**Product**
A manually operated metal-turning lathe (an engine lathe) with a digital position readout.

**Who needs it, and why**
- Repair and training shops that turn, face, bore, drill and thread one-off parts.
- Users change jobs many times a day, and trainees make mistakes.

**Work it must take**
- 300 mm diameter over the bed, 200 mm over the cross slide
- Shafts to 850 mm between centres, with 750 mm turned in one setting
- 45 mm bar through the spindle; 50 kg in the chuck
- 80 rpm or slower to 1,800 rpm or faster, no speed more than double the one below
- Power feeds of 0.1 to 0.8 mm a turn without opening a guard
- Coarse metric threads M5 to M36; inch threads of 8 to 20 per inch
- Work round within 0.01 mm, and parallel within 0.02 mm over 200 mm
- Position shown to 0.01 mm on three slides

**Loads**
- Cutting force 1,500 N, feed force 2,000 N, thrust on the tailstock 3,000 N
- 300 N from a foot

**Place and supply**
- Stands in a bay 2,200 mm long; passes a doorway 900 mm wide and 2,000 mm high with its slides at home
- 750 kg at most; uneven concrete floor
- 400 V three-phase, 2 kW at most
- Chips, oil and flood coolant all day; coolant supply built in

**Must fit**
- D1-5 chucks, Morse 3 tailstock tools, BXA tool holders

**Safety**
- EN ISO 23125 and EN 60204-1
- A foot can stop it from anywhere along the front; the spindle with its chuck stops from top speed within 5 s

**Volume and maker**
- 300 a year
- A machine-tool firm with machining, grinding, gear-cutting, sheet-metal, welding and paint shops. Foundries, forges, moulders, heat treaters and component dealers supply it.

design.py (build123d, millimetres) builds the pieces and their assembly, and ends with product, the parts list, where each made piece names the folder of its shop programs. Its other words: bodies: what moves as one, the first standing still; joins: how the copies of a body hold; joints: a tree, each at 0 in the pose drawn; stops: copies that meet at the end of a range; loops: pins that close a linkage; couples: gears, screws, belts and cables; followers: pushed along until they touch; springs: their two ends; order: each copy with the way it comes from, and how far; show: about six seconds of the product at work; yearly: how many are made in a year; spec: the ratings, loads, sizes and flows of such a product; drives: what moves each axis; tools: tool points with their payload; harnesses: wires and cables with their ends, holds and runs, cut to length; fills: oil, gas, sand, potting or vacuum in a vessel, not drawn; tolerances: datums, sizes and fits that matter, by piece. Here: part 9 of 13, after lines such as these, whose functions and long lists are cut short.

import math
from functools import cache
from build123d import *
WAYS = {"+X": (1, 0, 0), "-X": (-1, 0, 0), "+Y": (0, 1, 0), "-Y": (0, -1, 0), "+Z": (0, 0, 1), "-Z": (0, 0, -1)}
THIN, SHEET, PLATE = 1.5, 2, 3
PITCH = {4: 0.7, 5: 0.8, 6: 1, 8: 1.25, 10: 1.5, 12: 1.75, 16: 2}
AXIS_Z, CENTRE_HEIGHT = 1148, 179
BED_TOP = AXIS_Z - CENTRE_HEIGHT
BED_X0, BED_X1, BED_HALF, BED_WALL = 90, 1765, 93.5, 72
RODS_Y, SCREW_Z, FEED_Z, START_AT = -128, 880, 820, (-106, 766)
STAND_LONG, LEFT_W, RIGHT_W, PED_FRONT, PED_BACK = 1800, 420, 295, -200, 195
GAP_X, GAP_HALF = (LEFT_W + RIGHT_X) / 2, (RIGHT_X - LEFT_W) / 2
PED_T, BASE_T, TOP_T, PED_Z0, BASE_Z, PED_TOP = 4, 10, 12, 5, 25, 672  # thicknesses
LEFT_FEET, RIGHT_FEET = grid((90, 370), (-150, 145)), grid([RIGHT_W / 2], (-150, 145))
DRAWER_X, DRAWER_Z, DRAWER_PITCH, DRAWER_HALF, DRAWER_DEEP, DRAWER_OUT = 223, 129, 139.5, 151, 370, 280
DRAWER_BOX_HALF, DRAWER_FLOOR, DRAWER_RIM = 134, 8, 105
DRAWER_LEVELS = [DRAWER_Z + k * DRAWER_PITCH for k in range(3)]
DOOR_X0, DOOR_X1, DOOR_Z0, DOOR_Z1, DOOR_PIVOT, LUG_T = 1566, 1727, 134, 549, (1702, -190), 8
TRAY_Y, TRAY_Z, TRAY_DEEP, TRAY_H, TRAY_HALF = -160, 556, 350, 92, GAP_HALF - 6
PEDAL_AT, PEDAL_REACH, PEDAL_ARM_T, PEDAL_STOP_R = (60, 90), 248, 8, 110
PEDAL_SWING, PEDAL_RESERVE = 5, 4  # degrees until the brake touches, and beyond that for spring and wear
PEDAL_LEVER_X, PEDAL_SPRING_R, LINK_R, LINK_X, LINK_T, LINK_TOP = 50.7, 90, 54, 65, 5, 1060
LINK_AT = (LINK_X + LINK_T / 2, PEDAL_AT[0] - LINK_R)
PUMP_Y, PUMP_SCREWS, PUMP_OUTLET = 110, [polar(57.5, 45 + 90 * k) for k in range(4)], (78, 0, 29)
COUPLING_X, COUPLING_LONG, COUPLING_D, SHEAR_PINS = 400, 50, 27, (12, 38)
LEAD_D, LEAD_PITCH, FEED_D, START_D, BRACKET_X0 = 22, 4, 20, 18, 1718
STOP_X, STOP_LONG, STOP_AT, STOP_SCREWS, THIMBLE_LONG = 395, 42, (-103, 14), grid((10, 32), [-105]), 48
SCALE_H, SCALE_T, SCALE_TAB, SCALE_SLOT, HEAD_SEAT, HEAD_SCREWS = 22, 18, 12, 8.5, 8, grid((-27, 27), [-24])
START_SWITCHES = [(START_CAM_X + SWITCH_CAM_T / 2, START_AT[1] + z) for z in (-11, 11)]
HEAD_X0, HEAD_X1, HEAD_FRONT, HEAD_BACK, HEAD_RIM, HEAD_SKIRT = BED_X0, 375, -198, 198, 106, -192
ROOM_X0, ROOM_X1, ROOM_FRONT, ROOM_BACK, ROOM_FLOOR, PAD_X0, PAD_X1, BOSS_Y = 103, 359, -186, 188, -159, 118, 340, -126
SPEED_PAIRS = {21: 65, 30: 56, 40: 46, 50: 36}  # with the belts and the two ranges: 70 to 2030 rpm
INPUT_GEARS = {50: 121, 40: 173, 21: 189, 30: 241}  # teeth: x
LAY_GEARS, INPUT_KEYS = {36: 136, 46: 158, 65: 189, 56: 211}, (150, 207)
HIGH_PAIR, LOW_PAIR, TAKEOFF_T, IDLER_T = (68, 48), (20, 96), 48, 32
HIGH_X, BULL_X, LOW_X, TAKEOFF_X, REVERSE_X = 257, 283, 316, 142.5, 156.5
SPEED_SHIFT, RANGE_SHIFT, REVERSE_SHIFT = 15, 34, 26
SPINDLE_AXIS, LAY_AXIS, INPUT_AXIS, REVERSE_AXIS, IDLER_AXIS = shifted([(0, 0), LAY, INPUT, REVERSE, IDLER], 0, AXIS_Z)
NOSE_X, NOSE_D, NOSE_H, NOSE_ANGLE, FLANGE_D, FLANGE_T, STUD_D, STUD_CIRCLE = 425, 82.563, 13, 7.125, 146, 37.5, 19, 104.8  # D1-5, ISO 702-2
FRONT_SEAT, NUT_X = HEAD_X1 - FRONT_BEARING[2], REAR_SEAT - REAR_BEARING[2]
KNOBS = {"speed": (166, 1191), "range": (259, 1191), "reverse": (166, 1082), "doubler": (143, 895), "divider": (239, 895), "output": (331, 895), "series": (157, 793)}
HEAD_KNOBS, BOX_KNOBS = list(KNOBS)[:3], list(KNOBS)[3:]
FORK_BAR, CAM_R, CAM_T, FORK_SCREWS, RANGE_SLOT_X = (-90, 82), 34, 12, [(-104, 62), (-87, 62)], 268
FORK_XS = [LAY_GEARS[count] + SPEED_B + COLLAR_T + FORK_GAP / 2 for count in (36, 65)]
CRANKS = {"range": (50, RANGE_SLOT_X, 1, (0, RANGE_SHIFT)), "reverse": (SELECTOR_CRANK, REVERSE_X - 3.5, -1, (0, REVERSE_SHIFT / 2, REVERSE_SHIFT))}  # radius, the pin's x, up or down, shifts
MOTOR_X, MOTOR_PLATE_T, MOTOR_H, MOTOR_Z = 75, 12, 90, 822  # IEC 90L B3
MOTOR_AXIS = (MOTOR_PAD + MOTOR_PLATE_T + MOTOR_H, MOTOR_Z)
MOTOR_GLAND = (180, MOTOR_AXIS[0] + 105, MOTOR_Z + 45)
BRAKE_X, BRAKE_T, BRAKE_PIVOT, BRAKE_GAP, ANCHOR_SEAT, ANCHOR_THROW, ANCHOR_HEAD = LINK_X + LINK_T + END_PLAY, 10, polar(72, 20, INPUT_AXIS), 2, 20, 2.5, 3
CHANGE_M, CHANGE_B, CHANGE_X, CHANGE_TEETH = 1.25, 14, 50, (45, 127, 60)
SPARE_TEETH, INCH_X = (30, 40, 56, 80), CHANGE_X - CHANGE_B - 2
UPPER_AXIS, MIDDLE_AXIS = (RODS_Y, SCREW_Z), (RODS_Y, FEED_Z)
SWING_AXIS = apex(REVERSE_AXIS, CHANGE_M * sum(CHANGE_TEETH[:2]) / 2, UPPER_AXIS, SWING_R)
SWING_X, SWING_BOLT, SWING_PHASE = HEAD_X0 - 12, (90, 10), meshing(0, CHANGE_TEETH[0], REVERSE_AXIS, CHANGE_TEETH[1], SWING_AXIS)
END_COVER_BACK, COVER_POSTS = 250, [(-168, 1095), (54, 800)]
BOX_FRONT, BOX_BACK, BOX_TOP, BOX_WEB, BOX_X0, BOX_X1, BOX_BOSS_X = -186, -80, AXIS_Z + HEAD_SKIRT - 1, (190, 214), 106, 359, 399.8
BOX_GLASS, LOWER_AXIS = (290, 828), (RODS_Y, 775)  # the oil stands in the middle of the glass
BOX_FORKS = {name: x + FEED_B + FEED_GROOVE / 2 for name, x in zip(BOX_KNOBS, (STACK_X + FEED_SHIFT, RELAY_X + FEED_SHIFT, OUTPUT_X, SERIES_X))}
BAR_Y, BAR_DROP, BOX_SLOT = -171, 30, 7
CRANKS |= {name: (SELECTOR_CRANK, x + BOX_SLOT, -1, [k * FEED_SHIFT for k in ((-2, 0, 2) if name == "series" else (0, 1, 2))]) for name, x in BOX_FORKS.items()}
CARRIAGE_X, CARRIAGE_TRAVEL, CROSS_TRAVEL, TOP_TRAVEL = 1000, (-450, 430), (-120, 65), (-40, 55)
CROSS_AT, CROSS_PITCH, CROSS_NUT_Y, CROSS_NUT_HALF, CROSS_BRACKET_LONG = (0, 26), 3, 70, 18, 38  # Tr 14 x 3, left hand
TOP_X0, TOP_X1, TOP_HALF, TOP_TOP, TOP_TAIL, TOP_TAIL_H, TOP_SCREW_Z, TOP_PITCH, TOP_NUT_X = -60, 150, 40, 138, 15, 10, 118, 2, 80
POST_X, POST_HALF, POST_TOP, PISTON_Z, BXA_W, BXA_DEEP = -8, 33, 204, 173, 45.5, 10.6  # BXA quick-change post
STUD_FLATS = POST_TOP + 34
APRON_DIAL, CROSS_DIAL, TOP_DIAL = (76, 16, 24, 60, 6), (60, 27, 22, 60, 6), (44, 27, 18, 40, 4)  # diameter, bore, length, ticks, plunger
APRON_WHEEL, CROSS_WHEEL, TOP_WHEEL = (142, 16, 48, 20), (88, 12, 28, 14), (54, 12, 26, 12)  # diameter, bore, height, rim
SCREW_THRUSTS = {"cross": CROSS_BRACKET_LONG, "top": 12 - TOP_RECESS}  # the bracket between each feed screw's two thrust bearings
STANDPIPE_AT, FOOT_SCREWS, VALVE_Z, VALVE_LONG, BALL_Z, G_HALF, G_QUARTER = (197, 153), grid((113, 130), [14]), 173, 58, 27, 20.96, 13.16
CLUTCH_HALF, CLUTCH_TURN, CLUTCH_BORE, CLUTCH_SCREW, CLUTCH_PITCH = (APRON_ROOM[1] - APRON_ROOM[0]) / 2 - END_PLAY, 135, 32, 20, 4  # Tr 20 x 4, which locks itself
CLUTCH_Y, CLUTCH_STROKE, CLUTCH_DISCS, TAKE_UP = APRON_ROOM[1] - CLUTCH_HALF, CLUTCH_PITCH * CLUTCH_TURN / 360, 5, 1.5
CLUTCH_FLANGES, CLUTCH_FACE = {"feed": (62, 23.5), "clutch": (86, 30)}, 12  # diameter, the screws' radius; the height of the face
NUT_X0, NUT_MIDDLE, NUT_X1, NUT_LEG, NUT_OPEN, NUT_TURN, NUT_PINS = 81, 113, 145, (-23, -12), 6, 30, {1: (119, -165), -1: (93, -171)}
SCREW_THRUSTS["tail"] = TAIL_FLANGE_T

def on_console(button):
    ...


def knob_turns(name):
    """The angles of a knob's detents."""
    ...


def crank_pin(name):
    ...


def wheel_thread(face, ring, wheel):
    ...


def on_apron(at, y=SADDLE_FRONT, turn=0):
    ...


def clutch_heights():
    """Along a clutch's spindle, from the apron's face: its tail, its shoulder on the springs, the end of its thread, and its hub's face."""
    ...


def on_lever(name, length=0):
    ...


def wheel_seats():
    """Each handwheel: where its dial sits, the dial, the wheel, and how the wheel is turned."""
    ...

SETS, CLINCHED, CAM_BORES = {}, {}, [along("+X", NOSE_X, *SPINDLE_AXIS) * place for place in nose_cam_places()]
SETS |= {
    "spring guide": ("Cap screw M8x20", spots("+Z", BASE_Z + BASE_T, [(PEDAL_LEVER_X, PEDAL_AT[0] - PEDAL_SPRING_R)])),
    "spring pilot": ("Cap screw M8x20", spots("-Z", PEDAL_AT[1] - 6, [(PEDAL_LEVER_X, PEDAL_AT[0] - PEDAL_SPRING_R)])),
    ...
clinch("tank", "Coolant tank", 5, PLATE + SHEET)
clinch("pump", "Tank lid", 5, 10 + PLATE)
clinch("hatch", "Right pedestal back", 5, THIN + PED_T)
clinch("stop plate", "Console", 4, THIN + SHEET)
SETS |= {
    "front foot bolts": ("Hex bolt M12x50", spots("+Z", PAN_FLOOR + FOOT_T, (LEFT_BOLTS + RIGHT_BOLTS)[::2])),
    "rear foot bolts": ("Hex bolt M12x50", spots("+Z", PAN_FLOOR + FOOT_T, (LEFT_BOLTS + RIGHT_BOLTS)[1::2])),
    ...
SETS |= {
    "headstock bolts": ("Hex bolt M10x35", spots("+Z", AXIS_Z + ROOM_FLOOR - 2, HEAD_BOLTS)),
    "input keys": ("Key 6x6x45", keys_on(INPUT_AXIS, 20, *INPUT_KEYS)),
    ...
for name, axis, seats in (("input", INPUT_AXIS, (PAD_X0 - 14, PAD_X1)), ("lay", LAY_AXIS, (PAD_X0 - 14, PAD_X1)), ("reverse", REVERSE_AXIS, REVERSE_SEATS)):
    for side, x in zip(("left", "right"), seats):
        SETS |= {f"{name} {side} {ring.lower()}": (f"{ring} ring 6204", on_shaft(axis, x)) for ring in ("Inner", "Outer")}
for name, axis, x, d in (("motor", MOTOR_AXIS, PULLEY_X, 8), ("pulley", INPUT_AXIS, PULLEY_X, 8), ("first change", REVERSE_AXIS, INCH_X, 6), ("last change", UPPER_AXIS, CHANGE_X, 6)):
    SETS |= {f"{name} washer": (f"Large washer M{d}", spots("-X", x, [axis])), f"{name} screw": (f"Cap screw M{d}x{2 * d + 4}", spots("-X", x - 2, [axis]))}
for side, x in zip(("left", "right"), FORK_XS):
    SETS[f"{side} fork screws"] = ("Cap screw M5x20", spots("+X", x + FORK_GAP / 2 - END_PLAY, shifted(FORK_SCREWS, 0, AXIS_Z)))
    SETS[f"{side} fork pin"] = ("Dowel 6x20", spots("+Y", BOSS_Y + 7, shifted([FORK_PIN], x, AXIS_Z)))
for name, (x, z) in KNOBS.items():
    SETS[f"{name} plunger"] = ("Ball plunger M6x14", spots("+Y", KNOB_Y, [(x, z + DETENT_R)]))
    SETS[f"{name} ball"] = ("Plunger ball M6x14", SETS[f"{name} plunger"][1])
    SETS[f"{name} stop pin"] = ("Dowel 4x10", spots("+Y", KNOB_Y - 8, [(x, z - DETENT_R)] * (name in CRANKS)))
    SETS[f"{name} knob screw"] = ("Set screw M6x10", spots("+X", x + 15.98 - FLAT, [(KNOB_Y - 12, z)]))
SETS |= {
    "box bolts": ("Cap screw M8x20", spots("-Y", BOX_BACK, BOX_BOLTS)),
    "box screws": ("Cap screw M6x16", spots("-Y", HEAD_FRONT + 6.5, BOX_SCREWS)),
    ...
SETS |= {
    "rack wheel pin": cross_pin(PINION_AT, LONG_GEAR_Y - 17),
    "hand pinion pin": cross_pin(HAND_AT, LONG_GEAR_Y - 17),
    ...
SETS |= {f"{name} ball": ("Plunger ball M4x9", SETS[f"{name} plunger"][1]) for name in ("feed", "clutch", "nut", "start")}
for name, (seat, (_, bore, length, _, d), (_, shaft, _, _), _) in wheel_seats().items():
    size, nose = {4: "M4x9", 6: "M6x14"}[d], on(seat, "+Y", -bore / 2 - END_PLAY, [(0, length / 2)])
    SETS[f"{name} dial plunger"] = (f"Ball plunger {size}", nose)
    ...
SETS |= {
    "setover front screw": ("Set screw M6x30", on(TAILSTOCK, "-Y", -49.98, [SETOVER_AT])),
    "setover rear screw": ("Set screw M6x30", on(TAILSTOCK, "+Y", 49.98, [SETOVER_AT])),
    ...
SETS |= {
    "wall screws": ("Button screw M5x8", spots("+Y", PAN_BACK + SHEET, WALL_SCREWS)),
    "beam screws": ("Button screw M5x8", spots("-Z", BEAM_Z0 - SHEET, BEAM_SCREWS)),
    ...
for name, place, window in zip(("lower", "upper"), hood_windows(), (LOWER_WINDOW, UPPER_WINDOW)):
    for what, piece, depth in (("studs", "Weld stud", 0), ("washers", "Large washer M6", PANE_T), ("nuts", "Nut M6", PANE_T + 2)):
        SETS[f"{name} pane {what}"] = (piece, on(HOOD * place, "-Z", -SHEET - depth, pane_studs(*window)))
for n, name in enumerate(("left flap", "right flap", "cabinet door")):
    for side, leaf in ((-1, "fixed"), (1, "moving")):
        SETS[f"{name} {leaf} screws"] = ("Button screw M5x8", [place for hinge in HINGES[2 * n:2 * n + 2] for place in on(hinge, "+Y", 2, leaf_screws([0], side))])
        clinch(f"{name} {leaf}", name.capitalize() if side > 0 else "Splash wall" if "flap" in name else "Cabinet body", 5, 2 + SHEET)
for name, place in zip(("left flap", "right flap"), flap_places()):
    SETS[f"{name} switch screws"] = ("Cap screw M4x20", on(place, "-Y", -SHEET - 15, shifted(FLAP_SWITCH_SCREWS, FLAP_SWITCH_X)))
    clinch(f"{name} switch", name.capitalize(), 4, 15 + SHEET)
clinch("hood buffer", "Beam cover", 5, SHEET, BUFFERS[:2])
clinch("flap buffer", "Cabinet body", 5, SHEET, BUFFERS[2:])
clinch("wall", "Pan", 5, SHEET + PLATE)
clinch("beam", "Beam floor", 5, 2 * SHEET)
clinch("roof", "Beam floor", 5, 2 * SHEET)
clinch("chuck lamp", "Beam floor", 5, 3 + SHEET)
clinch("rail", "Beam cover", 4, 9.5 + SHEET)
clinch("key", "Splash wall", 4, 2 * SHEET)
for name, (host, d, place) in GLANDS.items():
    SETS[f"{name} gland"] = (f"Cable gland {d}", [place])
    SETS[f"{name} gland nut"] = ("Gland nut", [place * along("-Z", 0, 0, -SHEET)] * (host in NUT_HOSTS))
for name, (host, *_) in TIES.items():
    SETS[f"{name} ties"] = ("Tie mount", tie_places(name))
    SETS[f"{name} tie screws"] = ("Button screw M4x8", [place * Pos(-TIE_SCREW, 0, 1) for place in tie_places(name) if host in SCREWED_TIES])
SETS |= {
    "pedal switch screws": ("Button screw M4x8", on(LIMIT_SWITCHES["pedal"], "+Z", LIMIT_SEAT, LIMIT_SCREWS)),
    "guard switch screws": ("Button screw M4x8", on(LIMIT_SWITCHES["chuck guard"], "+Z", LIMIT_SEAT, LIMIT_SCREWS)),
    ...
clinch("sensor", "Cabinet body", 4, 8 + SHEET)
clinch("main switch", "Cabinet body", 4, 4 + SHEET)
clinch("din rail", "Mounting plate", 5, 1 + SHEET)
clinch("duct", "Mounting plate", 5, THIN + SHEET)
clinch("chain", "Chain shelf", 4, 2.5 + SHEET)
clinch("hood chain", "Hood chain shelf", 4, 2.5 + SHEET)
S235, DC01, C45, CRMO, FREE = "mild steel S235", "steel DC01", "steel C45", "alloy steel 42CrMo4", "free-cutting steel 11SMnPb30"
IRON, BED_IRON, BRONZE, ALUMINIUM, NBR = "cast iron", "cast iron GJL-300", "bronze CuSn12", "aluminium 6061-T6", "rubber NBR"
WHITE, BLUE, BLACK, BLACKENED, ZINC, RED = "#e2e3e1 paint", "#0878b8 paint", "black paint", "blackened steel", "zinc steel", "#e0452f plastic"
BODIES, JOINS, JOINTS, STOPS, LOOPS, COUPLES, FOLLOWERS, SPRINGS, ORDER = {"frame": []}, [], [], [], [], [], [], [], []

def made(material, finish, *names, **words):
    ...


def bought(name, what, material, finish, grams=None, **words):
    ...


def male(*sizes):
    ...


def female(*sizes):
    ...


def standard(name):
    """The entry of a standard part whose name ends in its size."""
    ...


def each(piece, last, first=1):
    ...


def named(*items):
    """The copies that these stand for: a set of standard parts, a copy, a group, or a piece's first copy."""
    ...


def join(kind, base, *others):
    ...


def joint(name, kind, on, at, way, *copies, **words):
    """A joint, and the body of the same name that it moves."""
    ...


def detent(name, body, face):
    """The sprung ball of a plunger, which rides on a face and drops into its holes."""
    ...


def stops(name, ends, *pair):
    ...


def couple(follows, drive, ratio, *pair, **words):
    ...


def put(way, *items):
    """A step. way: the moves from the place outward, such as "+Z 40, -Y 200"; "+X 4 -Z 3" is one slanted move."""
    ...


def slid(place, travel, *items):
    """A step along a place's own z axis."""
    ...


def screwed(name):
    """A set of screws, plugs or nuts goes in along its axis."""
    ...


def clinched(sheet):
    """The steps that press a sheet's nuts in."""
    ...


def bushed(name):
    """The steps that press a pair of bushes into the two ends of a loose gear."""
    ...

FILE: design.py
def built(name, way, first, *steps, **words):
    """A group that is built aside, and then put in."""
    inner = [step for item in steps for step in (item if isinstance(item, list) else [item])]
    return [{"group": name, "steps": [{"put": named(*first.split(" + "))}, *inner]}, put(way, f"@{name}") | words]


PIECES = {name: entry for piece, _ in SETS.values() for name, entry in standard(piece).items()}
PIECES |= bought("Sight glass", "oil sight glass M16x1.5", "aluminium", "chrome", 12, threads=[male(16, 1.5, -9, 0)])
PIECES |= bought("Oil plug", "screw plug M12x1.5", "steel", BLACKENED, 13, threads=[male(12, 1.5, -10, 0)])
PIECES |= bought("Breather plug", "breather plug M12x1.5", "brass", "brass", 18, threads=[male(12, 1.5, -10, 0)])
PIECES |= bought("Oiler", "press-in ball oiler 6", "brass", "brass", 2)
for name, sheet in CLINCHED.items():
    join("press", sheet, name)

# Stand
BUTTON_THREAD, STOP_BUTTON, TUBE_HANDLE = [male(22, 1.5, -14, -0.5)], "emergency stop button 22 mm, latching mushroom 40, yellow ring 60, NC, 24 V", "tube handle 26, holes 570 apart"
PIECES |= made(S235, BLUE, "Left pedestal front", "Left pedestal back", "Left pedestal top", "Right pedestal front", "Right pedestal back", "Right pedestal top", "Tank shelf",
               "Drawer runner", "Door lug", "Panel tab", "Tray runner", "Pan end")
PIECES |= made(S235, BLUE, "Left pedestal base", threads=[female(12, PITCH[12], (*at, 0), (*at, BASE_T)) for at in LEFT_FEET])
PIECES |= made(S235, BLUE, "Right pedestal base", threads=[female(12, PITCH[12], (*at, 0), (*at, BASE_T)) for at in RIGHT_FEET])
PIECES |= made(DC01, BLUE, "Tank hatch") | made(S235, WHITE, "Spout", "Tray outlet", "Pan", "Drain cup") | made(S235, ZINC, "Brake link") | made("spring steel", ZINC, "Pedal spring")
PIECES |= made(DC01, WHITE, "Drawer box", "Drawer front", "Pedestal door", "Knee panel", "Chip tray", "Tray end", "Cup bracket", "Console", "Stop plate", "Coolant tank", "Tank end", "Tank lid")
PIECES |= made(S235, BLACK, "Pedal tread", "Pedal arm", "Pedal shaft", "Pedal stub", "Pedal lever")
PIECES |= bought("Levelling foot", "levelling foot M12, pad 60", "steel", ZINC, 210, threads=[male(12, 1.75, 18, 66)])
PIECES |= bought("Door pull", "snap-in recessed pull 104 x 26", "ABS", "light grey plastic", 14)
PIECES |= bought("Door latch", "snap-in flush push-button latch 88 x 34", "zinc", "chrome", 150)
PIECES |= bought("Tray handle tube", TUBE_HANDLE, "stainless steel", "chrome", 480)
PIECES |= bought("Tray handle foot", TUBE_HANDLE, "PA6", "black plastic", 90, threads=[female(8, 1.25, 0, 16)])
PIECES |= bought("Pedal mat", "ribbed rubber matting 76 x 4, cut to length", "rubber", "dark grey rubber", 300)
PIECES |= bought("Drain hose", "NBR hose 31 x 3.5, cut to length", NBR, "black rubber") | bought("Hose clip", "worm-drive hose clip 32-50", "stainless steel", "stainless", 14)
PIECES |= bought("Coolant pump", "coolant immersion pump 25 L/min, 135 deep, 90 W, 400 V, outlet G1/2", "aluminium", "grey paint", 3800,
                 threads=[female(20.96, 1.814, (PUMP_OUTLET[0] - 14, 0, PUMP_OUTLET[2]), PUMP_OUTLET), female(16, 1.5, (0, -70, 127), (0, -70, 136))])
PIECES |= bought("Lit button", "lit push button 22 mm, 1 NO, LED 24 V", "PA6", "grey plastic", 26, threads=BUTTON_THREAD)
PIECES |= bought("Selector switch", "selector switch 22 mm, 2 positions, 1 NO, 24 V", "PA6", "black plastic", 30, threads=BUTTON_THREAD)
PIECES |= bought("Stop button body", STOP_BUTTON, "PA6", "yellow plastic", 35, threads=BUTTON_THREAD) | bought("Stop button head", STOP_BUTTON, "PA6", RED, 14)
PIECES |= bought("Button nut", "fixing ring M22x1.5", "PA6", "grey plastic", 2, threads=[female(22, 1.5, -SHEET - 6, -SHEET)])

# All welds of the stand are MIG, stitched on the thin sheet.
join("weld", "Left pedestal front", "Left pedestal base", "Left pedestal back", "Left pedestal top", *each("Drawer runner", 6), "Panel tab-1", "Panel tab-2", "Tray runner-1")
join("weld", "Left pedestal back", "Left pedestal base", "Left pedestal top")
join("weld", "Right pedestal back", "Right pedestal base", "Right pedestal front", "Right pedestal top", "Tank shelf", "Panel tab-3", "Panel tab-4", "Tray runner-2")
join("weld", "Right pedestal front", "Right pedestal base", "Right pedestal top", *each("Door lug", 2))
join("weld", "Chip tray", *each("Tray end", 2), "Tray outlet")
join("weld", "Cup bracket", "Knee panel-1", "Drain cup")
join("weld", "Pan", "Console", *each("Pan end", 2), "Spout")
join("weld", "Pedal arm-1", "Pedal tread", "Pedal shaft")
join("weld", "Pedal arm-2", "Pedal tread", "Pedal stub")
join("weld", "Coolant tank", *each("Tank end", 2))
join("weld", "Tank lid", "Spout-2")
join("rests", "Tank shelf", "Coolant tank")
join("glue", "Pedal tread", "Pedal mat")
join("press", "Pedal lever", "pedal lever pins")
join("snap", "Pedestal door", "Door pull", "Door latch")
join("press", "Door lug-1", "lower door pin")
join("press", "Door lug-2", "upper door pin")
join("clamp", "Drain hose", *each("Hose clip", 2))
# The hose is stretched over its two spouts
join("press", "Drain hose", "Drain cup", "Spout-2")

for n, level in enumerate(DRAWER_LEVELS, 1):
    join("weld", f"Drawer box-{n}", f"Drawer front-{n}")
    joint(f"drawer {n}", "slide", "frame", (DRAWER_X, 0, level + DRAWER_RIM), "-Y", f"Drawer box-{n}", f"Drawer front-{n}", range=[0, DRAWER_OUT], comes_out=True)
joint("tray", "slide", "frame", (GAP_X, TRAY_Y, TRAY_Z), "-Y", "Chip tray", *each("Tray end", 2), "Tray outlet", "Tray handle tube", *each("Tray handle foot", 2), "tray handle screws",
      range=[0, 280], comes_out=True)
# The latch keeps the door shut; its bolt is part of the bought unit and has no joint
joint("door", "hinge", "frame", (*DOOR_PIVOT, DOOR_Z0), "+Z", "Pedestal door", "Door pull", "Door latch", range=[0, 133], holds_by="hand")
joint("pedal", "hinge", "frame", (LEFT_W, *PEDAL_AT), "+X", "Pedal tread", "Pedal mat", *each("Pedal arm", 2), "Pedal shaft", "Pedal stub", "Pedal lever", "pedal lever pins", "spring pilot",
      "lower link pin", range=[0, PEDAL_SWING])
joint("brake link", "hinge", "pedal", (*LINK_AT, PEDAL_AT[1]), "+X", "Brake link")
stops("pedal", [0], "Pedal arm-1", "pedal stop")
stops("pedal", [PEDAL_SWING], "Brake lining", "Input pulley")
SPRINGS.append({"copy": "Pedal spring-1", "from": ["frame", SETS["spring guide"][1][0].position], "to": ["pedal", SETS["spring pilot"][1][0].position]})
for n, button in enumerate(("left stop", "right stop"), 1):
    joint(button, "slide", "frame", on_console(button).position, tuple(-on_console(button).z_axis.direction), f"Stop button head-{n}", range=[0, 5])

ORDER += [
    *built("left pedestal", "+Z 50", "Left pedestal base", screwed("spring guide"), put("+Y 30", "Left pedestal back"), put("+X 20", "pedal ties"), put("-Y 30", "Left pedestal front"),
           put("+Z 450", *each("Drawer runner", 6)), put("+Z 30", "Left pedestal top"), put("+X 20", "Panel tab-1", "Panel tab-2", "Tray runner-1"),
           put("-Z 150, -Y 330", "left top ties"),
           put("-Z 70", *each("Levelling foot", 4)), put("+Z 120, +X 60, -Y 380", *named("left foot nuts")[:2]), put("+Z 120, -X 60, -Y 380", *named("left foot nuts")[2:])),
    put("+Z 10", "Pedal spring"),
    *built("pedal lever", "+Z 110, +X 170, -Y 320", "Pedal lever", screwed("spring pilot")),
    put("+Z 110, +X 200, -Y 320", "Pedal cam"),
    *built("pedal", "+X 440", "Pedal tread", put("-X 20", "Pedal arm-1"), put("+X 20", "Pedal arm-2"), put("+X 440", "Pedal shaft"), put("-X 30", "Pedal stub"), put("+Z 30", "Pedal mat")),
    put("+Z 90, +X 170, -Y 320", "pedal lever pins"), screwed("pedal stop"), put("-X 120, +Z 100, -Y 200", "pedal stop nut"),
    put("-Y 20, +Z 110, +X 200, -Y 280", "pedal cam screw"),
    *built("pedal switch", "+Z 28, +X 200, +Z 40, -Y 330", "Limit switch-1 + Limit switch plunger-1", screwed("pedal switch gland")), put("+X 200, +Z 40, -Y 330", "pedal switch screws"),
    *built("right pedestal", "+X 50", "Right pedestal base", put("+Y 30", "Right pedestal back"), clinched("Right pedestal back"), put("-Y 30", "Tank shelf"), put("-Y 30", "Right pedestal front"),
           put("+Y 20", *each("Door lug", 2)), put("+Z 30", "Right pedestal top"), put("-X 20", "Panel tab-3", "Panel tab-4", "Tray runner-2"),
           put("-Z 220, +Y 330", "right top ties"),
           put("-Z 70", *each("Levelling foot", 6, 5)), put("+Z 150, +Y 380", "right foot nuts")),
    *built("knee panel", "-Y 220", "Knee panel-1", put("+Y 40", "Cup bracket"), put("+Z 60", "Drain cup")), screwed("front panel screws"),
    *built("pan", "+Z 80", "Pan", clinched("Pan"), put("+Z 20", "Console"), clinched("Console"), put("-X 20", "Pan end-1"), put("+X 20", "Pan end-2"), put("+Z 10", "Spout"),
           put("-Z 10", "pan ties"), slid(on_console("right stop"), 10, "Stop plate"), screwed("stop plate screws"),
           slid(on_console("left stop"), 45, *each("Lit button", 2), *each("Selector switch", 2), *each("Stop button body", 2), *each("Stop button head", 2)),
           slid(on_console("left stop"), -29, *each("Button nut", 6))),
    put("+Z 640", "Brake link"),
    *built("door", "-Y 40", "Pedestal door", put("-Y 20", "Door pull", "Door latch")), put("+Z 25, +Y 420", "lower door pin"),
    put("-Z 90, +Y 420", "upper door pin"),
    *built("tank", "+Y 300", "Coolant tank", clinched("Coolant tank"), put("-Y 20", "Tank end-1"), put("+Y 20", "Tank end-2"),
           built("tank top", "+Z 20", "Tank lid", clinched("Tank lid"), put("+Z 10", "Spout-2")),
           screwed("tank screws"), put("+Z 140", "Coolant pump"), screwed("pump screws"),
           screwed("pump box gland"), put("+X 15", "Hose elbow-1")),
    put("-Z 25, +Y 300", "Hose clip-1"), put("+Z 185, +Y 300", "Hose clip-2"), {"put": named("Drain hose"), "in_place": "threaded"},
]

# Bed and rods
SCALE, START_SWITCH = "linear glass scale 22 x 18, measures {}, 5 micron, 5 V", "sealed plunger switch M12x1, sprung, 1 NO 1 NC, 24 V 2 A, with lead"
PIECES |= made(BED_IRON, WHITE, "Bed", threads=[female(10, 1.5, *[(BED_X0 + x, COVER_POSTS[1][0], COVER_POSTS[1][1] - BED_TOP) for x in (0, 16)])])
PIECES |= made(C45, "steel", "Rack", "Feed rod", "Start rod") | made(C45, BLACKENED, "Rod coupling", "Leadscrew collar") | made("brass C360", "brass", "Shear pin")
PIECES |= made(C45, "steel", "Leadscrew", threads=[male(LEAD_D, LEAD_PITCH, COUPLING_X + COUPLING_LONG + 12, BRACKET_X0 - 8)])
PIECES |= made(IRON, WHITE, "End bracket") | made("stainless steel 304", "stainless", "Leadscrew cover") | made(S235, BLACKENED, "Stop clamp", "Start cam")
PIECES |= made(S235, BLACKENED, "Carriage stop", threads=[female(10, 1, (0, *STOP_AT), (STOP_LONG, *STOP_AT))])
PIECES |= made(FREE, "chrome", "Stop thimble", threads=[male(10, 1, 2, STOP_LONG)])
PIECES |= bought("Bed scale", SCALE.format(970), "aluminium", "aluminium", 620)
PIECES |= bought("Bed scale head", SCALE.format(970), "aluminium", "aluminium", 80, threads=[female(4, 0.7, (*at, 0), (*at, SCALE_T)) for at in HEAD_SCREWS])
PIECES |= bought("Start switch", START_SWITCH, "brass", "chrome", 24, threads=[male(12, 1, -17, 0)]) | bought("Start switch plunger", START_SWITCH, "brass", "stainless", 3)

join("press", "Rod coupling-1", *each("Shear pin", 2))
join("press", "Rod coupling-2", *each("Shear pin", 4, 3))
join("press", "Leadscrew collar", "collar pin")
join("press", "End bracket", "bracket oilers")
join("press", "Rack", "rack pins")
# The carriage stop is clamped anywhere along the shear, and set by its thimble; neither has a joint
joint("feed rod", "hinge", "frame", (HEAD_X1, *MIDDLE_AXIS), "+X", "Feed rod", "Rod coupling-2", *each("Shear pin", 4, 3))
joint("leadscrew", "hinge", "frame", (HEAD_X1, *UPPER_AXIS), "+X", "Leadscrew", "Rod coupling-1", *each("Shear pin", 2), "Leadscrew collar", "collar pin")
joint("start rod", "hinge", "frame", (HEAD_X1, *START_AT), "+X", "Start rod", "Start cam", "start cam screw")
for n, (name, (x, z)) in enumerate(zip(("forward switch", "backward switch"), START_SWITCHES), 1):
    joint(name, "slide", "frame", (x, -BED_WALL, z), "+Y", f"Start switch plunger-{n}", range=[0, 5])
    FOLLOWERS.append({"joint": name, "between": named(f"Start switch plunger-{n}", "Start cam"), "toward": -1})

ORDER += [
    put("+Z 60", "Bed"), put("+Z 54, -Y 45, +Z 60", "front foot bolts"), put("+Z 54, +Y 45, +Z 60", "rear foot bolts"), put("-Y 30", "Rack"), screwed("rack screws"), put("-Y 30", "rack pins"),
    put("-Y 40", *each("Start switch", 2), *each("Start switch plunger", 2)),
]

# Headstock, motor and change gears
CHUCK, MOTOR = "three-jaw scroll chuck 178, D1-5 camlock, bore 52", "three-phase motor, frame 90L B3, 1.5 kW, 1420 rpm, 400 V"
PIECES |= made(BED_IRON, WHITE, "Headstock", threads=[female(10, 1.5, *[(HEAD_X0 + x, COVER_POSTS[0][0], COVER_POSTS[0][1] - AXIS_Z) for x in (0, 17)])])
PIECES |= made(NBR, "black rubber", "Lid gasket", "Tool mat") | made(S235, WHITE, "Headstock lid", "Motor plate")
PIECES |= made(DC01, WHITE, "Fascia", "End cover band", "End cover plate")
PIECES |= made(CRMO, "ground steel", "Spindle", threads=[male(70, 2, NUT_X - 15 - NOSE_X, NUT_X + 1 - NOSE_X)]) | made(CRMO, "ground steel", "Nose cam")
PIECES |= made("spring steel", BLACKENED, "Cam spring") | made(C45, BLACKENED, "Brake anchor")
PIECES |= made(IRON, BLACK, "Front cover", "Rear cover") | made(IRON, "cast iron", "Motor pulley", "Input pulley", "Range fork", "Fork slider")
PIECES |= made(C45, "steel", "Input shaft", *[f"Input gear {n}" for n in INPUT_GEARS], "Layshaft", *[f"Lay gear {n}" for n in (*LAY_GEARS, 68)], "Spindle gear 48", "Spindle gear 96",
               "Takeoff gear", "Reverse shaft", "Reverse gear", "Reverse idler", "Idler stud", "Head selector shaft", "Speed cam", "Fork bar", *[f"Change gear {n}" for n in (*CHANGE_TEETH, *SPARE_TEETH, 120)])
PIECES |= made(S235, BLACKENED, "Guard ring", "Range crank", "Selector crank", "Swing frame", "Brake lever") | made(S235, "steel", "Fork blade")
PIECES |= made(FREE, BLACKENED, "Bearing plug 47", "Seal carrier 47")
PIECES |= made(ALUMINIUM, BLACK, "Selector knob", "Series knob") | made("aluminium 5052-H32", "aluminium", "Knob cap")
PIECES |= made(C45, "steel", "Swing stud", threads=[male(12, 1.75, SWING_X + 3, HEAD_X0 - 0.5)]) | made(S235, ZINC, "Cover post", threads=[male(10, 1.5, HEAD_X0 + 2.5, HEAD_X0 + 14)])
PIECES |= bought("Chuck body", CHUCK, "steel", "ground steel", 11500) | bought("Chuck jaw", CHUCK, "steel", "chrome", 400)
for side, what, cup, cone in (("Front", "30216 P5, 80 x 140 x 28.25", 520, 1150), ("Rear", "30214 P5, 70 x 125 x 26.25", 400, 850)):
    for ring, grams in (("cup", cup), ("cone", cone)):
        PIECES |= bought(f"{side} bearing {ring}", f"precision taper roller bearing {what}", "bearing steel 100Cr6", "ground steel", grams)
PIECES |= bought("Spindle nut", "precision lock nut M70x2", C45, BLACKENED, 250, threads=[female(70, 2, 0, 12)])
PIECES |= bought("Motor housing", MOTOR, "aluminium", "grey paint", 14000, threads=[female(16, 1.5, *[(MOTOR_GLAND[1] - MOTOR_AXIS[0], y, MOTOR_GLAND[0] - MOTOR_X) for y in (36, 45)])])
PIECES |= bought("Motor shaft", MOTOR, "steel", "steel", 1000, threads=[female(8, 1.25, -50, -28)])
PIECES |= bought("V belt", "V-belt A, 13 x 8, inside length 762", "rubber", "black rubber", 83, flexible=True)
PIECES |= bought("Brake lining", "woven brake lining 18 x 4, cut to length", "bakelite", "dark grey rubber", 9)

# The seats of bearings, seals, bushes, keys and dowels have their ISO fits, but are drawn at the nominal size
join("press", "Headstock", *each("Bearing plug 47", 3), *each("Seal carrier 47", 2), "Idler stud", "Front bearing cup", "Rear bearing cup",
     *[f"{name} {side} outer" for name in ("input", "lay", "reverse") for side in ("left", "right")])
join("glue", "Headstock", "Fork bar")  # retaining compound, which also seals its bores
join("press", "Seal carrier 47-1", "input seal")
join("press", "Seal carrier 47-2", "reverse seal")
join("press", "Input shaft", "input left inner", "input right inner")
join("press", "Layshaft", "lay left inner", "lay right inner", "Lay gear 68", "lay key")
join("press", "Reverse shaft", "reverse left inner", "reverse right inner", "reverse key")
join("press", "Spindle", "Front bearing cone", "range key")
join("snap", "Spindle", "spindle circlips")
join("press", "Front cover", "guard pin")
join("press", "Lay gear 46", "Lay gear 36")
join("press", "Lay gear 56", "Lay gear 65")
join("press", "Spindle gear 48", "Spindle gear 96")  # shrunk on hot
join("press", "Change gear 127", "Change gear 120", "swing bushes")
join("press", "Swing stud", "swing oiler")
join("press", "Reverse idler", "idler bushes")
join("press", "Speed cam", "Head selector shaft-1")
join("press", "Range crank", "Head selector shaft-2", "range pin")
join("press", "Selector crank-5", "Head selector shaft-3", "reverse pin")
join("glue", "Headstock lid", "Tool mat")
join("glue", "Brake lever", "Brake lining")
SPARE_GEARS = [f"Change gear {n}" for n in SPARE_TEETH]
join("rests", "Drawer box-3", *SPARE_GEARS)
BODIES["drawer 3"] += named(*SPARE_GEARS)


def shaft_joint(name, axis, *copies):
    joint(name, "hinge", "frame", (150, *axis), "+X", *copies)


def knob_copies(name):
    n = list(KNOBS).index(name) + 1
    return "Series knob" if name == "series" else f"Selector knob-{n}", f"Knob cap-{n}"


def knob_joint(name, *inside):
    """A knob with what it turns inside the casting; its ball plunger keeps the setting."""
    (x, z), (body, cap), turns = KNOBS[name], knob_copies(name), knob_turns(name)
    join("glue", body, cap)
    join("press", body, f"{name} stop pin")
    joint(f"{name} knob", "hinge", "frame", (x, HEAD_FRONT, z), "-Y", body, cap, f"{name} plunger", f"{name} stop pin", f"{name} knob screw", *inside, holds_by=(f"{name} ball", "Fascia"))
    if name in CRANKS:
        JOINTS[-1]["range"] = [turns[0], turns[-1]]
        stops(f"{name} knob", JOINTS[-1]["range"], f"{name} stop pin", "Fascia")
    detent(name, f"{name} knob", "Fascia")


def crank_loop(name, y):
    x, z = crank_pin(name)
    LOOPS.append({"type": "slot", "between": [f"{name} fork", f"{name} knob"], "at": (x, y, z), "axis": WAYS["+Y"], "along": WAYS["+Z"]})


def sliding_gear(name, shaft, axis, fork, fork_copy, *gears):
    """A gear that its fork slides along a keyed shaft; the fork touches the first gear named."""
    joint(name, "slide", shaft, (150, *axis), "+X", *gears)
    couple(name, fork, 1, gears[0], fork_copy)


# The jaws and the nose's cams are turned with a key, and have no joints of their own
shaft_joint("spindle", SPINDLE_AXIS, "Spindle", *each("Nose cam", 6), *each("Cam spring", 6), "cam keepers", "Chuck body", *each("Chuck jaw", 3), "Front bearing cone", "Rear bearing cone", "Spindle nut",
            "Takeoff gear", "takeoff key", "range key", "spindle circlips")
shaft_joint("layshaft", LAY_AXIS, "Layshaft", "Lay gear 68", "lay key", "lay left inner", "lay right inner")
shaft_joint("input shaft", INPUT_AXIS, "Input shaft", *[f"Input gear {n}" for n in INPUT_GEARS], "input keys", "input left inner", "input right inner", "Input pulley",
            "pulley key", "pulley circlip", "pulley washer", "pulley screw")
shaft_joint("motor", MOTOR_AXIS, "Motor shaft", "Motor pulley", "motor washer", "motor screw")
shaft_joint("reverse shaft", REVERSE_AXIS, "Reverse shaft", "reverse key", "reverse circlips", "reverse outer circlip", "reverse left inner", "reverse right inner", "Change gear 45",
            "first change key", "change spacer", "first change washer", "first change screw")
shaft_joint("reverse idler", IDLER_AXIS, "Reverse idler", "idler bushes")
# The swing frame and its stud are set for each gear train and bolted tight; they have no joints
shaft_joint("swing gear", SWING_AXIS, "Change gear 127", "Change gear 120", "swing bushes")
joint("brake", "hinge", "frame", (BRAKE_X, *BRAKE_PIVOT), "+X", "Brake lever", "Brake lining", "upper link pin")
LOOPS.append({"between": ["brake link", "brake"], "at": (*LINK_AT, LINK_TOP), "axis": WAYS["+X"]})
knob_joint("speed", "Head selector shaft-1", "Speed cam")
for n, (side, gears, ends) in enumerate((("left", (36, 46), [-SPEED_SHIFT, SPEED_SHIFT]), ("right", (65, 56), [0, 2 * SPEED_SHIFT])), 1):
    join("press", f"Fork slider-{n}", f"{side} fork pin")
    joint(f"{side} fork", "slide", "frame", (FORK_XS[n - 1], FORK_BAR[0], AXIS_Z + FORK_BAR[1]), "+X", f"Fork slider-{n}", f"Fork blade-{n}", f"{side} fork screws", f"{side} fork pin", range=ends)
    FOLLOWERS.append({"joint": f"{side} fork", "between": named(f"{side} fork pin", "Speed cam"), "pushed": True})
    joint(f"{side} cluster", "slide", "layshaft", (FORK_XS[n - 1], *LAY_AXIS), "+X", *[f"Lay gear {count}" for count in gears], range=ends)
    FOLLOWERS.append({"joint": f"{side} cluster", "between": named(f"Lay gear {gears[1]}", f"Fork blade-{n}"), "pushed": True})
knob_joint("range", "Head selector shaft-2", "Range crank", "range pin")
joint("range fork", "slide", "frame", (BULL_X, FORK_BAR[0], AXIS_Z + FORK_BAR[1]), "+X", "Range fork")

crank_loop("range", BOSS_Y + 12)
sliding_gear("range gear", "spindle", SPINDLE_AXIS, "range fork", "Range fork", "Spindle gear 96", "Spindle gear 48")
knob_joint("reverse", "Head selector shaft-3", "Selector crank-5", "reverse pin")
joint("reverse gear", "slide", "reverse shaft", (REVERSE_X, *REVERSE_AXIS), "+X", "Reverse gear")
# The crank's pin runs in the gear's groove, so that the shift is the sine of the knob's turn, not a ratio
couple("reverse gear", "reverse knob", REVERSE_SHIFT / knob_turns("reverse")[-1], "Reverse gear", "reverse pin")
# Here and in the feed box the couples are those of the gears that mesh as drawn; each knob brings other pairs into mesh
# Gears are shifted at rest, while the spindle is jogged; the ends of the sliding gears' teeth are drawn square, not rounded
couple("layshaft", "spindle", -HIGH_PAIR[1] / HIGH_PAIR[0], "Lay gear 68", "Spindle gear 48")
couple("input shaft", "layshaft", -SPEED_PAIRS[21] / 21, "Input gear 21", "Lay gear 65")
couple("motor", "input shaft", None, "Motor pulley", "Input pulley", belt="V belt-1")
couple("reverse shaft", "spindle", -1, "Reverse gear", "Takeoff gear")
couple("reverse idler", "spindle", -TAKEOFF_T / IDLER_T, "Reverse idler", "Takeoff gear")
couple("swing gear", "reverse shaft", -CHANGE_TEETH[0] / CHANGE_TEETH[1], "Change gear 127", "Change gear 45")

# A circlip that stands between gears is laid in with them, and held open with pliers while the shaft goes through it and the keys through its gap
LINK_DROPPED = {"aside": {"Brake link-1": (0, 0, -30)}}  # until its pins are in
ORDER += [
    put("+Z 30", "Headstock"), screwed("headstock bolts"),
    *[put("+X 3, +Z 270", f"Input gear {n}") for n in INPUT_GEARS],
    *built("input shaft", "+X 360", "Input shaft", put("+Y 10", "input keys")),
    put("-X 100", "input left outer", "input left inner"), put("+X 40", "input right outer", "input right inner"),
    *built("reverse selector", "+Y 105, +Z 220", "Head selector shaft-3", put("+Y 10", "Selector crank-5"), put("+Y 10", "reverse pin")),
    put("-X 110", "Idler stud") | LINK_DROPPED, *built("reverse idler", "+X 90, +Z 230", "Reverse idler", bushed("idler bushes")), put("+X 10, +Z 220", "idler circlip"),
    put("+Z 240", "Reverse gear"), *built("reverse shaft", "-X 150", "Reverse shaft", put("+Y 10", "reverse key"), put("-X 120", *named("reverse circlips")[:2])),
    put("+X 45, +Z 200", named("reverse circlips")[2]),
    put("-X 100", "reverse left outer", "reverse left inner"), put("+X 20", "reverse right outer", "reverse right inner"), put("-X 80", "reverse outer circlip"),
    put("+Z 130", "Speed cam"), put("-Y 100", "Head selector shaft-1"),
    *built("range selector", "+Y 105, +Z 90", "Head selector shaft-2", put("+Y 10", "Range crank"), put("+Y 10", "range pin")),
    *built("left cluster", "+Z 180", "Lay gear 46", put("-X 25", "Lay gear 36")), *built("right cluster", "+Z 200", "Lay gear 56", put("-X 25", "Lay gear 65")),
    put("+Z 200", "Lay gear 68"), *built("layshaft", "+X 280", "Layshaft", put("+Y 10", "lay key")),
    put("-X 35", "lay left outer", "lay left inner"), put("+X 40", "lay right outer", "lay right inner"),
    put("+X 25", *each("Bearing plug 47", 2)), put("-X 85", "Bearing plug 47-3", *each("Seal carrier 47", 2)), put("-X 80", "input seal", "reverse seal"),
    put("-X 15, +Z 170", "Takeoff gear"), *built("range gear", "+X 17, +Z 220", "Spindle gear 48", put("+X 30", "Spindle gear 96")),
    put("+Z 170", *named("spindle circlips")[1:]), put("+X 35", "Front bearing cup"),
    # The front cone is warmed and pressed home on the bench, by its own ring, with the cover already behind it
    *built("spindle", "+X 560", "Spindle", built("front cover", "-X 400", "Front cover", put("+X 15", "guard pin")), put("-X 380", "Front bearing cone"), put("+Y 12", "range key", "takeoff key")),
    *built("chuck guard", "+X 60", "Chuck guard plate", put("+X 10", "Chuck guard"), put("-Y 10", "Bridge handle-2"), screwed("guard handle screws")),
    put("+X 200", "Guard ring"), screwed("front cover screws"), put("+X 200", "Chuck body", *each("Chuck jaw", 3)),
    *[slid(place, 80 if copy in each("Nose cam", 4, 3) else 42, copy) for place, *copies in zip(CAM_BORES, each("Cam spring", 6), each("Nose cam", 6), named("cam keepers")) for copy in copies],
    put("-X 140", named("spindle circlips")[0]), put("-X 110", "Rear bearing cup", "Rear bearing cone"), put("-X 80", "Spindle nut"), put("-X 85", "Rear cover") | LINK_DROPPED,
    screwed("rear cover screws") | LINK_DROPPED, put("+X 120, +Z 100, -Y 280", "lower link pin"),
    *[step for n, side in ((1, "left"), (2, "right")) for step in (*built(f"{side} slider", "+Y 8, +Z 80", f"Fork slider-{n}", put("-Y 20", f"{side} fork pin")),
                                                                    put("+Z 130", f"Fork blade-{n}"), screwed(f"{side} fork screws"))],
    put("+Z 50", "Range fork"), put("-X 290", "Fork bar"),
    put("+Z 10", "Lid gasket"), put("+Z 10", "Headstock lid"), screwed("lid screws"), put("+Z 15", "Tool mat"), screwed("head filler"), screwed("head drain"), screwed("head glass"),
    *built("motor", "+Y 150", "Motor plate", screwed("motor plate bolts"), put("+Y 20", "Motor housing", "Motor shaft"), screwed("motor bolts"), screwed("motor box gland")),
    put("-X 55", "Motor pulley"), put("-X 5", "motor washer"), screwed("motor screw"),
    *built("brake", "+Y 17, -X 60", "Brake lever", put("-X 10", "Brake lining"), put("+X 20", "Brake anchor"), put("-X 10", "anchor circlip")), screwed("anchor bolt"), put("-X 20", "upper link pin"),
    put("-X 60", "pulley circlip"), put("+Y 10", "pulley key"), put("-X 60", "Input pulley"), put("-X 5", "pulley washer"), screwed("pulley screw"),
    {"put": each("V belt", 2), "in_place": "wound"},  # endless: they are laid on with the motor raised in its slots
]

# Feed box
# Its cover, the apron's sump and trough, the spindle's covers and all screws that reach into an oil bath are set in liquid gasket
PIECES |= made(BED_IRON, WHITE, "Feed box") | made(S235, WHITE, "Feed box cover") | made(BRONZE, "bronze", "Box fork")
PIECES |= made(C45, "steel", "Box selector shaft", "Box input shaft", "Box lower shaft", "Box upper shaft", "Box screw shaft", "Box feed shaft",
               "Doubler gear 48", "Doubler gear 64", "Divider gear 72", "Stack gear 32", "Stack gear 40", "Stack gear 48", "Relay gear 24", "Series gear 24", "Series gear 32",
               "Series gear 40", "Lower gear 24", "Output gear", "Feed rod gear")

join("press", "Feed box", "web bushes", "upper web bushes", "input bushes", "left bushes", "right bushes", "box left seals", "box output seals")
join("press", "Feed box cover", "selector seals")
join("glue", "Feed box", *each("Fork bar", 3, 2))  # retaining compound, which also seals their bores
join("press", "Doubler gear 48-1", "Doubler gear 64")
join("press", "Doubler gear 48-2", "Divider gear 72")
join("press", "Stack gear 32", "Stack gear 48-1", "Stack gear 40")
join("press", "Relay gear 24", "Stack gear 48-2")
join("press", "Series gear 24", "Series gear 40", "Series gear 32")
join("press", "Box input shaft", "doubler key")
join("press", "Box upper shaft", "upper keys")
join("press", "Box lower shaft", "series key")
join("press", "Box feed shaft", "feed gear pin")

shaft_joint("box input", UPPER_AXIS, "Box input shaft", "doubler key", "input circlips", "change circlip", "Change gear 60", "last change key", "last change washer", "last change screw")
shaft_joint("stack", MIDDLE_AXIS, "Stack gear 32", "Stack gear 48-1", "Stack gear 40", "stack bushes")
shaft_joint("box lower", LOWER_AXIS, "Box lower shaft", "series key", "lower key", "lower circlips", "Lower gear 24")
shaft_joint("relay", MIDDLE_AXIS, "Relay gear 24", "Stack gear 48-2", "relay bushes")
shaft_joint("box upper", UPPER_AXIS, "Box upper shaft", "upper keys", "upper circlips")
BODIES["feed rod"] += named("Box feed shaft", "Feed rod gear", "feed gear pin", "middle circlips")
BODIES["leadscrew"] += named("Box screw shaft")
BOX_GEARS = {"doubler": ("box input", UPPER_AXIS, "Doubler gear 64", "Doubler gear 48-1"), "divider": ("box upper", UPPER_AXIS, "Divider gear 72", "Doubler gear 48-2"),
             "output": ("box upper", UPPER_AXIS, "Output gear"), "series": ("box lower", LOWER_AXIS, "Series gear 40", "Series gear 24", "Series gear 32")}
for n, (name, (shaft, axis, *gears)) in enumerate(BOX_GEARS.items(), 1):
    join("press", f"Selector crank-{n}", f"Box selector shaft-{n}", f"{name} pin")
    knob_joint(name, f"Box selector shaft-{n}", f"Selector crank-{n}", f"{name} pin")
    joint(f"{name} fork", "slide", "frame", (BOX_FORKS[name], BAR_Y, axis[1] - BAR_DROP), "+X", f"Box fork-{n}")
    crank_loop(name, BOX_FRONT + 9)
    sliding_gear(f"{name} gear", shaft, axis, f"{name} fork", f"Box fork-{n}", *gears)
couple("box input", "swing gear", -CHANGE_TEETH[1] / CHANGE_TEETH[2], "Change gear 60", "Change gear 127")
couple("stack", "box input", -1, "Stack gear 48-1", "Doubler gear 48-1")
couple("box lower", "stack", -32 / 40, "Series gear 40", "Stack gear 32")
couple("relay", "box lower", -24 / 48, "Stack gear 48-2", "Lower gear 24")
couple("box upper", "relay", -1, "Doubler gear 48-2", "Stack gear 48-2")
couple("feed rod", "box upper", -1, "Feed rod gear", "Output gear")

ORDER += [
    *built("feed box", "-Y 130", "Feed box", [put("+X 30", copy) for copy in named("web bushes")],
           built("series gear", "-Y 100", "Series gear 24", put("+X 30", "Series gear 40"), put("+X 15", "Series gear 32")), put("-Y 80", *named("lower circlips")[:2]),
           built("box lower", "-X 150", "Box lower shaft", put("+Y 8", "series key")), put("+Y 8, +X 20, -Y 100", "lower key"), put("+X 18, -Y 100", "Lower gear 24"),
           put("+X 8, -Y 80", named("lower circlips")[2]),
           built("stack", "+Z 8, -Y 100", "Stack gear 32", put("-X 15", "Stack gear 48-1"), put("+X 15", "Stack gear 40"), bushed("stack bushes")),
           built("relay", "+Z 8, -Y 100", "Relay gear 24", put("-X 15", "Stack gear 48-2"), bushed("relay bushes")), put("-Y 80", *named("middle circlips")[:2]),
           put("-Y 100", "Feed rod gear"), put("+X 340", "Box feed shaft"), put("-Y 80", "feed gear pin"), put("-X 85, -Y 100", "Box screw shaft"),
           built("divider gear", "+Z 8, -Y 110", "Doubler gear 48-2", put("+X 25", "Divider gear 72")), put("+Z 8, -Y 100", "Output gear"), put("-Y 80", "upper circlips"),
           built("box upper", "-X 290", "Box upper shaft", put("+Y 8", "upper keys")), [put("-X 30, -Y 100", copy) for copy in named("upper web bushes")], put("-Y 80", named("input circlips")[1]),
           built("doubler gear", "+Z 8, -Y 110", "Doubler gear 48-1", put("+X 25", "Doubler gear 64")), built("box input", "-X 130", "Box input shaft", put("+Y 8", "doubler key")),
           [put("-X 70", copy) for copy in named("left bushes", "input bushes")], put("+X 70", "right bushes"), put("-X 40", "box left seals"), put("+X 60", "box output seals"),
           put("-X 35", named("input circlips")[0]), put("+X 55", named("middle circlips")[2]), screwed("box drain"),
           put("-Y 50", *each("Box fork", 4)), put("-X 290", *each("Fork bar", 3, 2))),
    put("-Y 130", "box bolts"),
    *built("box cover", "-Y 60", "Feed box cover",
           *[built(f"{name} selector", "+Y 45", f"Box selector shaft-{n}", put("+Y 10", f"Selector crank-{n}"), put("+Y 10", f"{name} pin")) for n, name in enumerate(BOX_KNOBS, 1)],
           put("-Y 35", "selector seals")),
    screwed("box screws"), screwed("box plugs"), put("-Y 35", "Fascia"), screwed("fascia screws"), screwed("box glass"),
    *[step for name in KNOBS for step in (*built(f"{name} dial", "-Y 30", knob_copies(name)[0], put("+Y 16", f"{name} plunger", f"{name} ball", f"{name} stop pin"), put("-Y 5", knob_copies(name)[1])),
                                          put("+X 30, -Y 60", f"{name} knob screw"))],
    *built("swing frame", "-X 45", "Swing frame", put("-X 15", "Swing stud"), screwed("swing oiler"), put("+X 10", "swing nut")), screwed("swing bolt"),
    *built("swing gear", "-X 40", "Change gear 127", put("-X 20", "Change gear 120"), bushed("swing bushes")), put("-X 10", "swing circlip"), put("-X 20", "change circlip"),
    put("+Y 8", "first change key", "last change key"), put("-X 32", "Change gear 45", "Change gear 60"), put("-X 20", "change spacer"),
    put("-X 5", "first change washer", "last change washer"), screwed("first change screw"), screwed("last change screw"),
]

# Carriage and apron
def lever_threads(length):
    return [male(8, 1.25, length + 2, length + 12)]


def wheel_parts(name, piece):
    thrust = [f"{name} inner thrust", f"{name} outer thrust", f"{name} wheel nut"] * (name in SCREW_THRUSTS)
    return f"{piece} dial", f"{piece} handwheel", f"{name} dial plunger", f"{name} dial ball", f"{name} wheel screw", *thrust


def nut_thread(face, ring, wheel):
    return male(wheel[1], PITCH[wheel[1]], *wheel_thread(face, ring, wheel))


def wheel_steps(name, piece, *grips):
    seat = wheel_seats()[name][0]
    steps = [slid(seat, 55, f"{piece} dial"), slid(SETS[f"{name} dial plunger"][1][0], -40, f"{name} dial plunger", f"{name} dial ball"), slid(seat, 55, f"{piece} handwheel")]
    if name in SCREW_THRUSTS:
        steps = [slid(seat, 55, f"{name} outer thrust"), *steps, slid(seat, 30, f"{name} wheel nut")]
    return [*steps, screwed(f"{name} wheel screw"), slid(seat, 12, *grips)]


def lever_steps(name, rod, knob):
    return [slid(on_lever(name), 14, rod), slid(on_lever(name), 14, knob)]


def apron_joint(name, at, *copies, kind="hinge", **words):
    joint(name, kind, "carriage", on_apron(at, CLUTCH_Y).position, "-Y", *copies, **words)


VALVE, JOINTED_HOSE = "ball valve G1/2 to G1/4, PTFE seats, wing handle", "jointed coolant hose G1/4 with nozzle, 450 long"
PIECES |= made(BED_IRON, BLUE, "Saddle") | made(IRON, BLUE, "Cross bracket") | made(S235, BLUE, "Hood driver") | made("acetal (POM)", "black plastic", "Vee wiper", "Flat wiper", "Cross wiper")
PIECES |= made(IRON, "cast iron", "Keeper strip", "Clutch wheel") | made(BED_IRON, "ground steel", "Cross slide", "Swivel base")
PIECES |= made("ductile iron GJS-600", "cast iron", "Pinion sleeve") | made(C45, "steel", "Half nut guide")
PIECES |= made(BED_IRON, "ground steel", "Top slide", threads=[female(14, 2, (POST_X, 0, TOP_TOP - 29), (POST_X, 0, TOP_TOP))])
PIECES |= made(BED_IRON, "ground steel", "Apron")
PIECES |= made(C45, "steel", "Cross gib", "Top gib", "Toolpost piston", "Rack pinion", "Rack wheel", "Handwheel pinion", "Handwheel shaft", "Feed worm", "Worm shaft", "Worm pinion",
               "Long feed pinion", "Long feed idler", "Long idler stud", "Cross feed pinion", "Cross feed idler", "Clutch cone", "Half nut cam")
PIECES |= made(BRONZE, "bronze", "Upper half nut", "Lower half nut", threads=[female(LEAD_D, LEAD_PITCH, (NUT_X0, 0, 0), (NUT_X1, 0, 0))])
PIECES |= made(BRONZE, "bronze", "Worm wheel") | made(S235, WHITE, "Apron sump", "Start bracket") | made(DC01, WHITE, "Apron plate")
PIECES |= made(BRONZE, "bronze", "Cross nut", threads=[female(14, CROSS_PITCH, (0, -CROSS_NUT_HALF, 0), (0, CROSS_NUT_HALF, 0))])
PIECES |= made(BRONZE, "bronze", "Top nut", threads=[female(10, TOP_PITCH, (-10, 0, TOP_SCREW_Z), (10, 0, TOP_SCREW_Z))])
PIECES |= made(C45, "steel", "Cross screw", threads=[male(14, CROSS_PITCH, -377, -150), nut_thread(CROSS_BRACKET_LONG, CROSS_DIAL, CROSS_WHEEL)])
PIECES |= made(C45, "steel", "Top screw", threads=[male(10, TOP_PITCH, 18, TOP_NUT_X + 7 - TOP_TRAVEL[0]), nut_thread(TOP_X1 + 12, TOP_DIAL, TOP_WHEEL)])
PIECES |= made(FREE, BLACKENED, "Gate collar") | made("spring steel", ZINC, "Gate spring")
PIECES |= made(C45, "steel", "Interlock pin", "Worm bracket") | made(ALUMINIUM, "aluminium", "Worm trough") | made(DC01, BLACK, "Cross screw cover")
PIECES |= bought("Disc spring pack", "disc spring pack, 5 in series, DIN 2093 A, 25 x 12.2 x 1.5, 2930 N", "spring steel 51CrV4", BLACKENED, 22)
PIECES |= made(FREE, "chrome", "Cross dial", "Top dial", "Apron dial") | made(ALUMINIUM, BLACK, "Cross handwheel", "Top handwheel", "Apron handwheel")
PIECES |= made(C45, BLACKENED, "T bolt", threads=[male(8, 1.25, 13, 28)]) | made(C45, BLACKENED, "Toolpost", "Tool holder", "Carriage lock") | made(S235, BLACKENED, "Top bracket")
PIECES |= made("aluminium 5052-H32", WHITE, "Top scale cover") | made(FREE, BLACKENED, "Height nut") | made(C45, "steel", "Toolpost cam")
PIECES |= made(C45, "steel", "Toolpost stud", threads=[male(14, 2, TOP_TOP - 20, TOP_TOP + 4), male(12, 1.75, POST_TOP + 25, STUD_FLATS + 5)])
for name, length in (("Toolpost lever", 170), ("Short lever", 14), ("Long lever", 66)):
    PIECES |= made(FREE, "chrome", name, threads=lever_threads(length))
PIECES |= made(C45, BLACKENED, "Clutch spindle", threads=[male(CLUTCH_SCREW, CLUTCH_PITCH, *clutch_heights()[1:3])])
PIECES |= made(FREE, "chrome", "Feed flange", "Clutch flange", threads=[female(CLUTCH_SCREW, CLUTCH_PITCH, -2, CLUTCH_FACE)])
PIECES |= made(FREE, "chrome", "Nut lever hub", "Start hub")
# The pipe threads are set in thread sealant
PIECES |= made(S235, ZINC, "Standpipe foot", threads=[female(G_HALF, 1.814, (*STANDPIPE_AT, 2), (*STANDPIPE_AT, 32))])
PIECES |= made("stainless steel 304", "stainless", "Standpipe", threads=[male(G_HALF, 1.814, 18, 33), male(G_HALF, 1.814, VALVE_Z - 2, VALVE_Z + 12)])
PIECES |= bought("Short grip", "revolving handle M6, 16 x 46", "bakelite", "black plastic", 30, threads=[male(6, 1, -9, 0)])
PIECES |= bought("Long grip", "revolving handle M8, 22 x 70", "bakelite", "black plastic", 70, threads=[male(8, 1.25, -9, 0)])
PIECES |= bought("Top slide grip", "fixed handle M6, 11 x 42", "steel", BLACKENED, 26, threads=[male(6, 1, -9, 0)])
PIECES |= bought("Lever grip", "tapered lever grip M8, 24 x 48", "bakelite", "black plastic", 20, threads=[female(8, 1.25, 0, 14)])
PIECES |= bought("Ball knob", "ball knob 34, M8", "bakelite", RED, 26, threads=[female(8, 1.25, 0, 14)])
for name, grams in (("Cross scale", 190), ("Top scale", 125), ("Slide scale head", 80)):
    PIECES |= bought(name, SCALE.format("220 (cross slide) or 120 (top slide)"), "aluminium", "aluminium", grams)
PIECES |= bought("Turning tool", "carbide turning tool, shank 16 x 16", "steel", BLACKENED, 210)
BALL_CATCH = "sprung ball catch, bolt 12, stroke 5, 40 N"
PIECES |= bought("Hood catch", BALL_CATCH, "PA6", "white plastic", 20) | bought("Hood catch bolt", BALL_CATCH, "steel", BLACKENED, 20) | made(S235, WHITE, "Hood striker")
PIECES |= bought("Coolant valve", VALVE, "brass", "brass", 150, threads=[female(G_HALF, 1.814, 0, 13), female(G_QUARTER, 1.337, VALVE_LONG - 12, VALVE_LONG)])
PIECES |= bought("Valve ball", VALVE, "brass", "brass", 40) | bought("Coolant hose", JOINTED_HOSE, "acetal", "#2b2760 plastic", 70)
PIECES |= bought("Hose socket", JOINTED_HOSE, "acetal", "#e0752f plastic", 6, threads=[male(G_QUARTER, 1.337, -10, 0)])

join("press", "Saddle", "cross idler pin", "saddle buffer", "saddle oilers")
join("glue", "Apron", "Apron plate", "Long idler stud")
join("press", "Long feed pinion", "Clutch cone-1")
join("press", "Cross feed pinion", "Clutch cone-2")
join("press", "Start bracket", "start buffer")
join("press", "Swivel base", "swivel pin", "Top nut")
join("press", "Cross slide", "cross oilers")
join("press", "Top slide", "top oilers")
join("press", "Toolpost", "piston pins")
join("press", "Half nut guide", "guide pins")
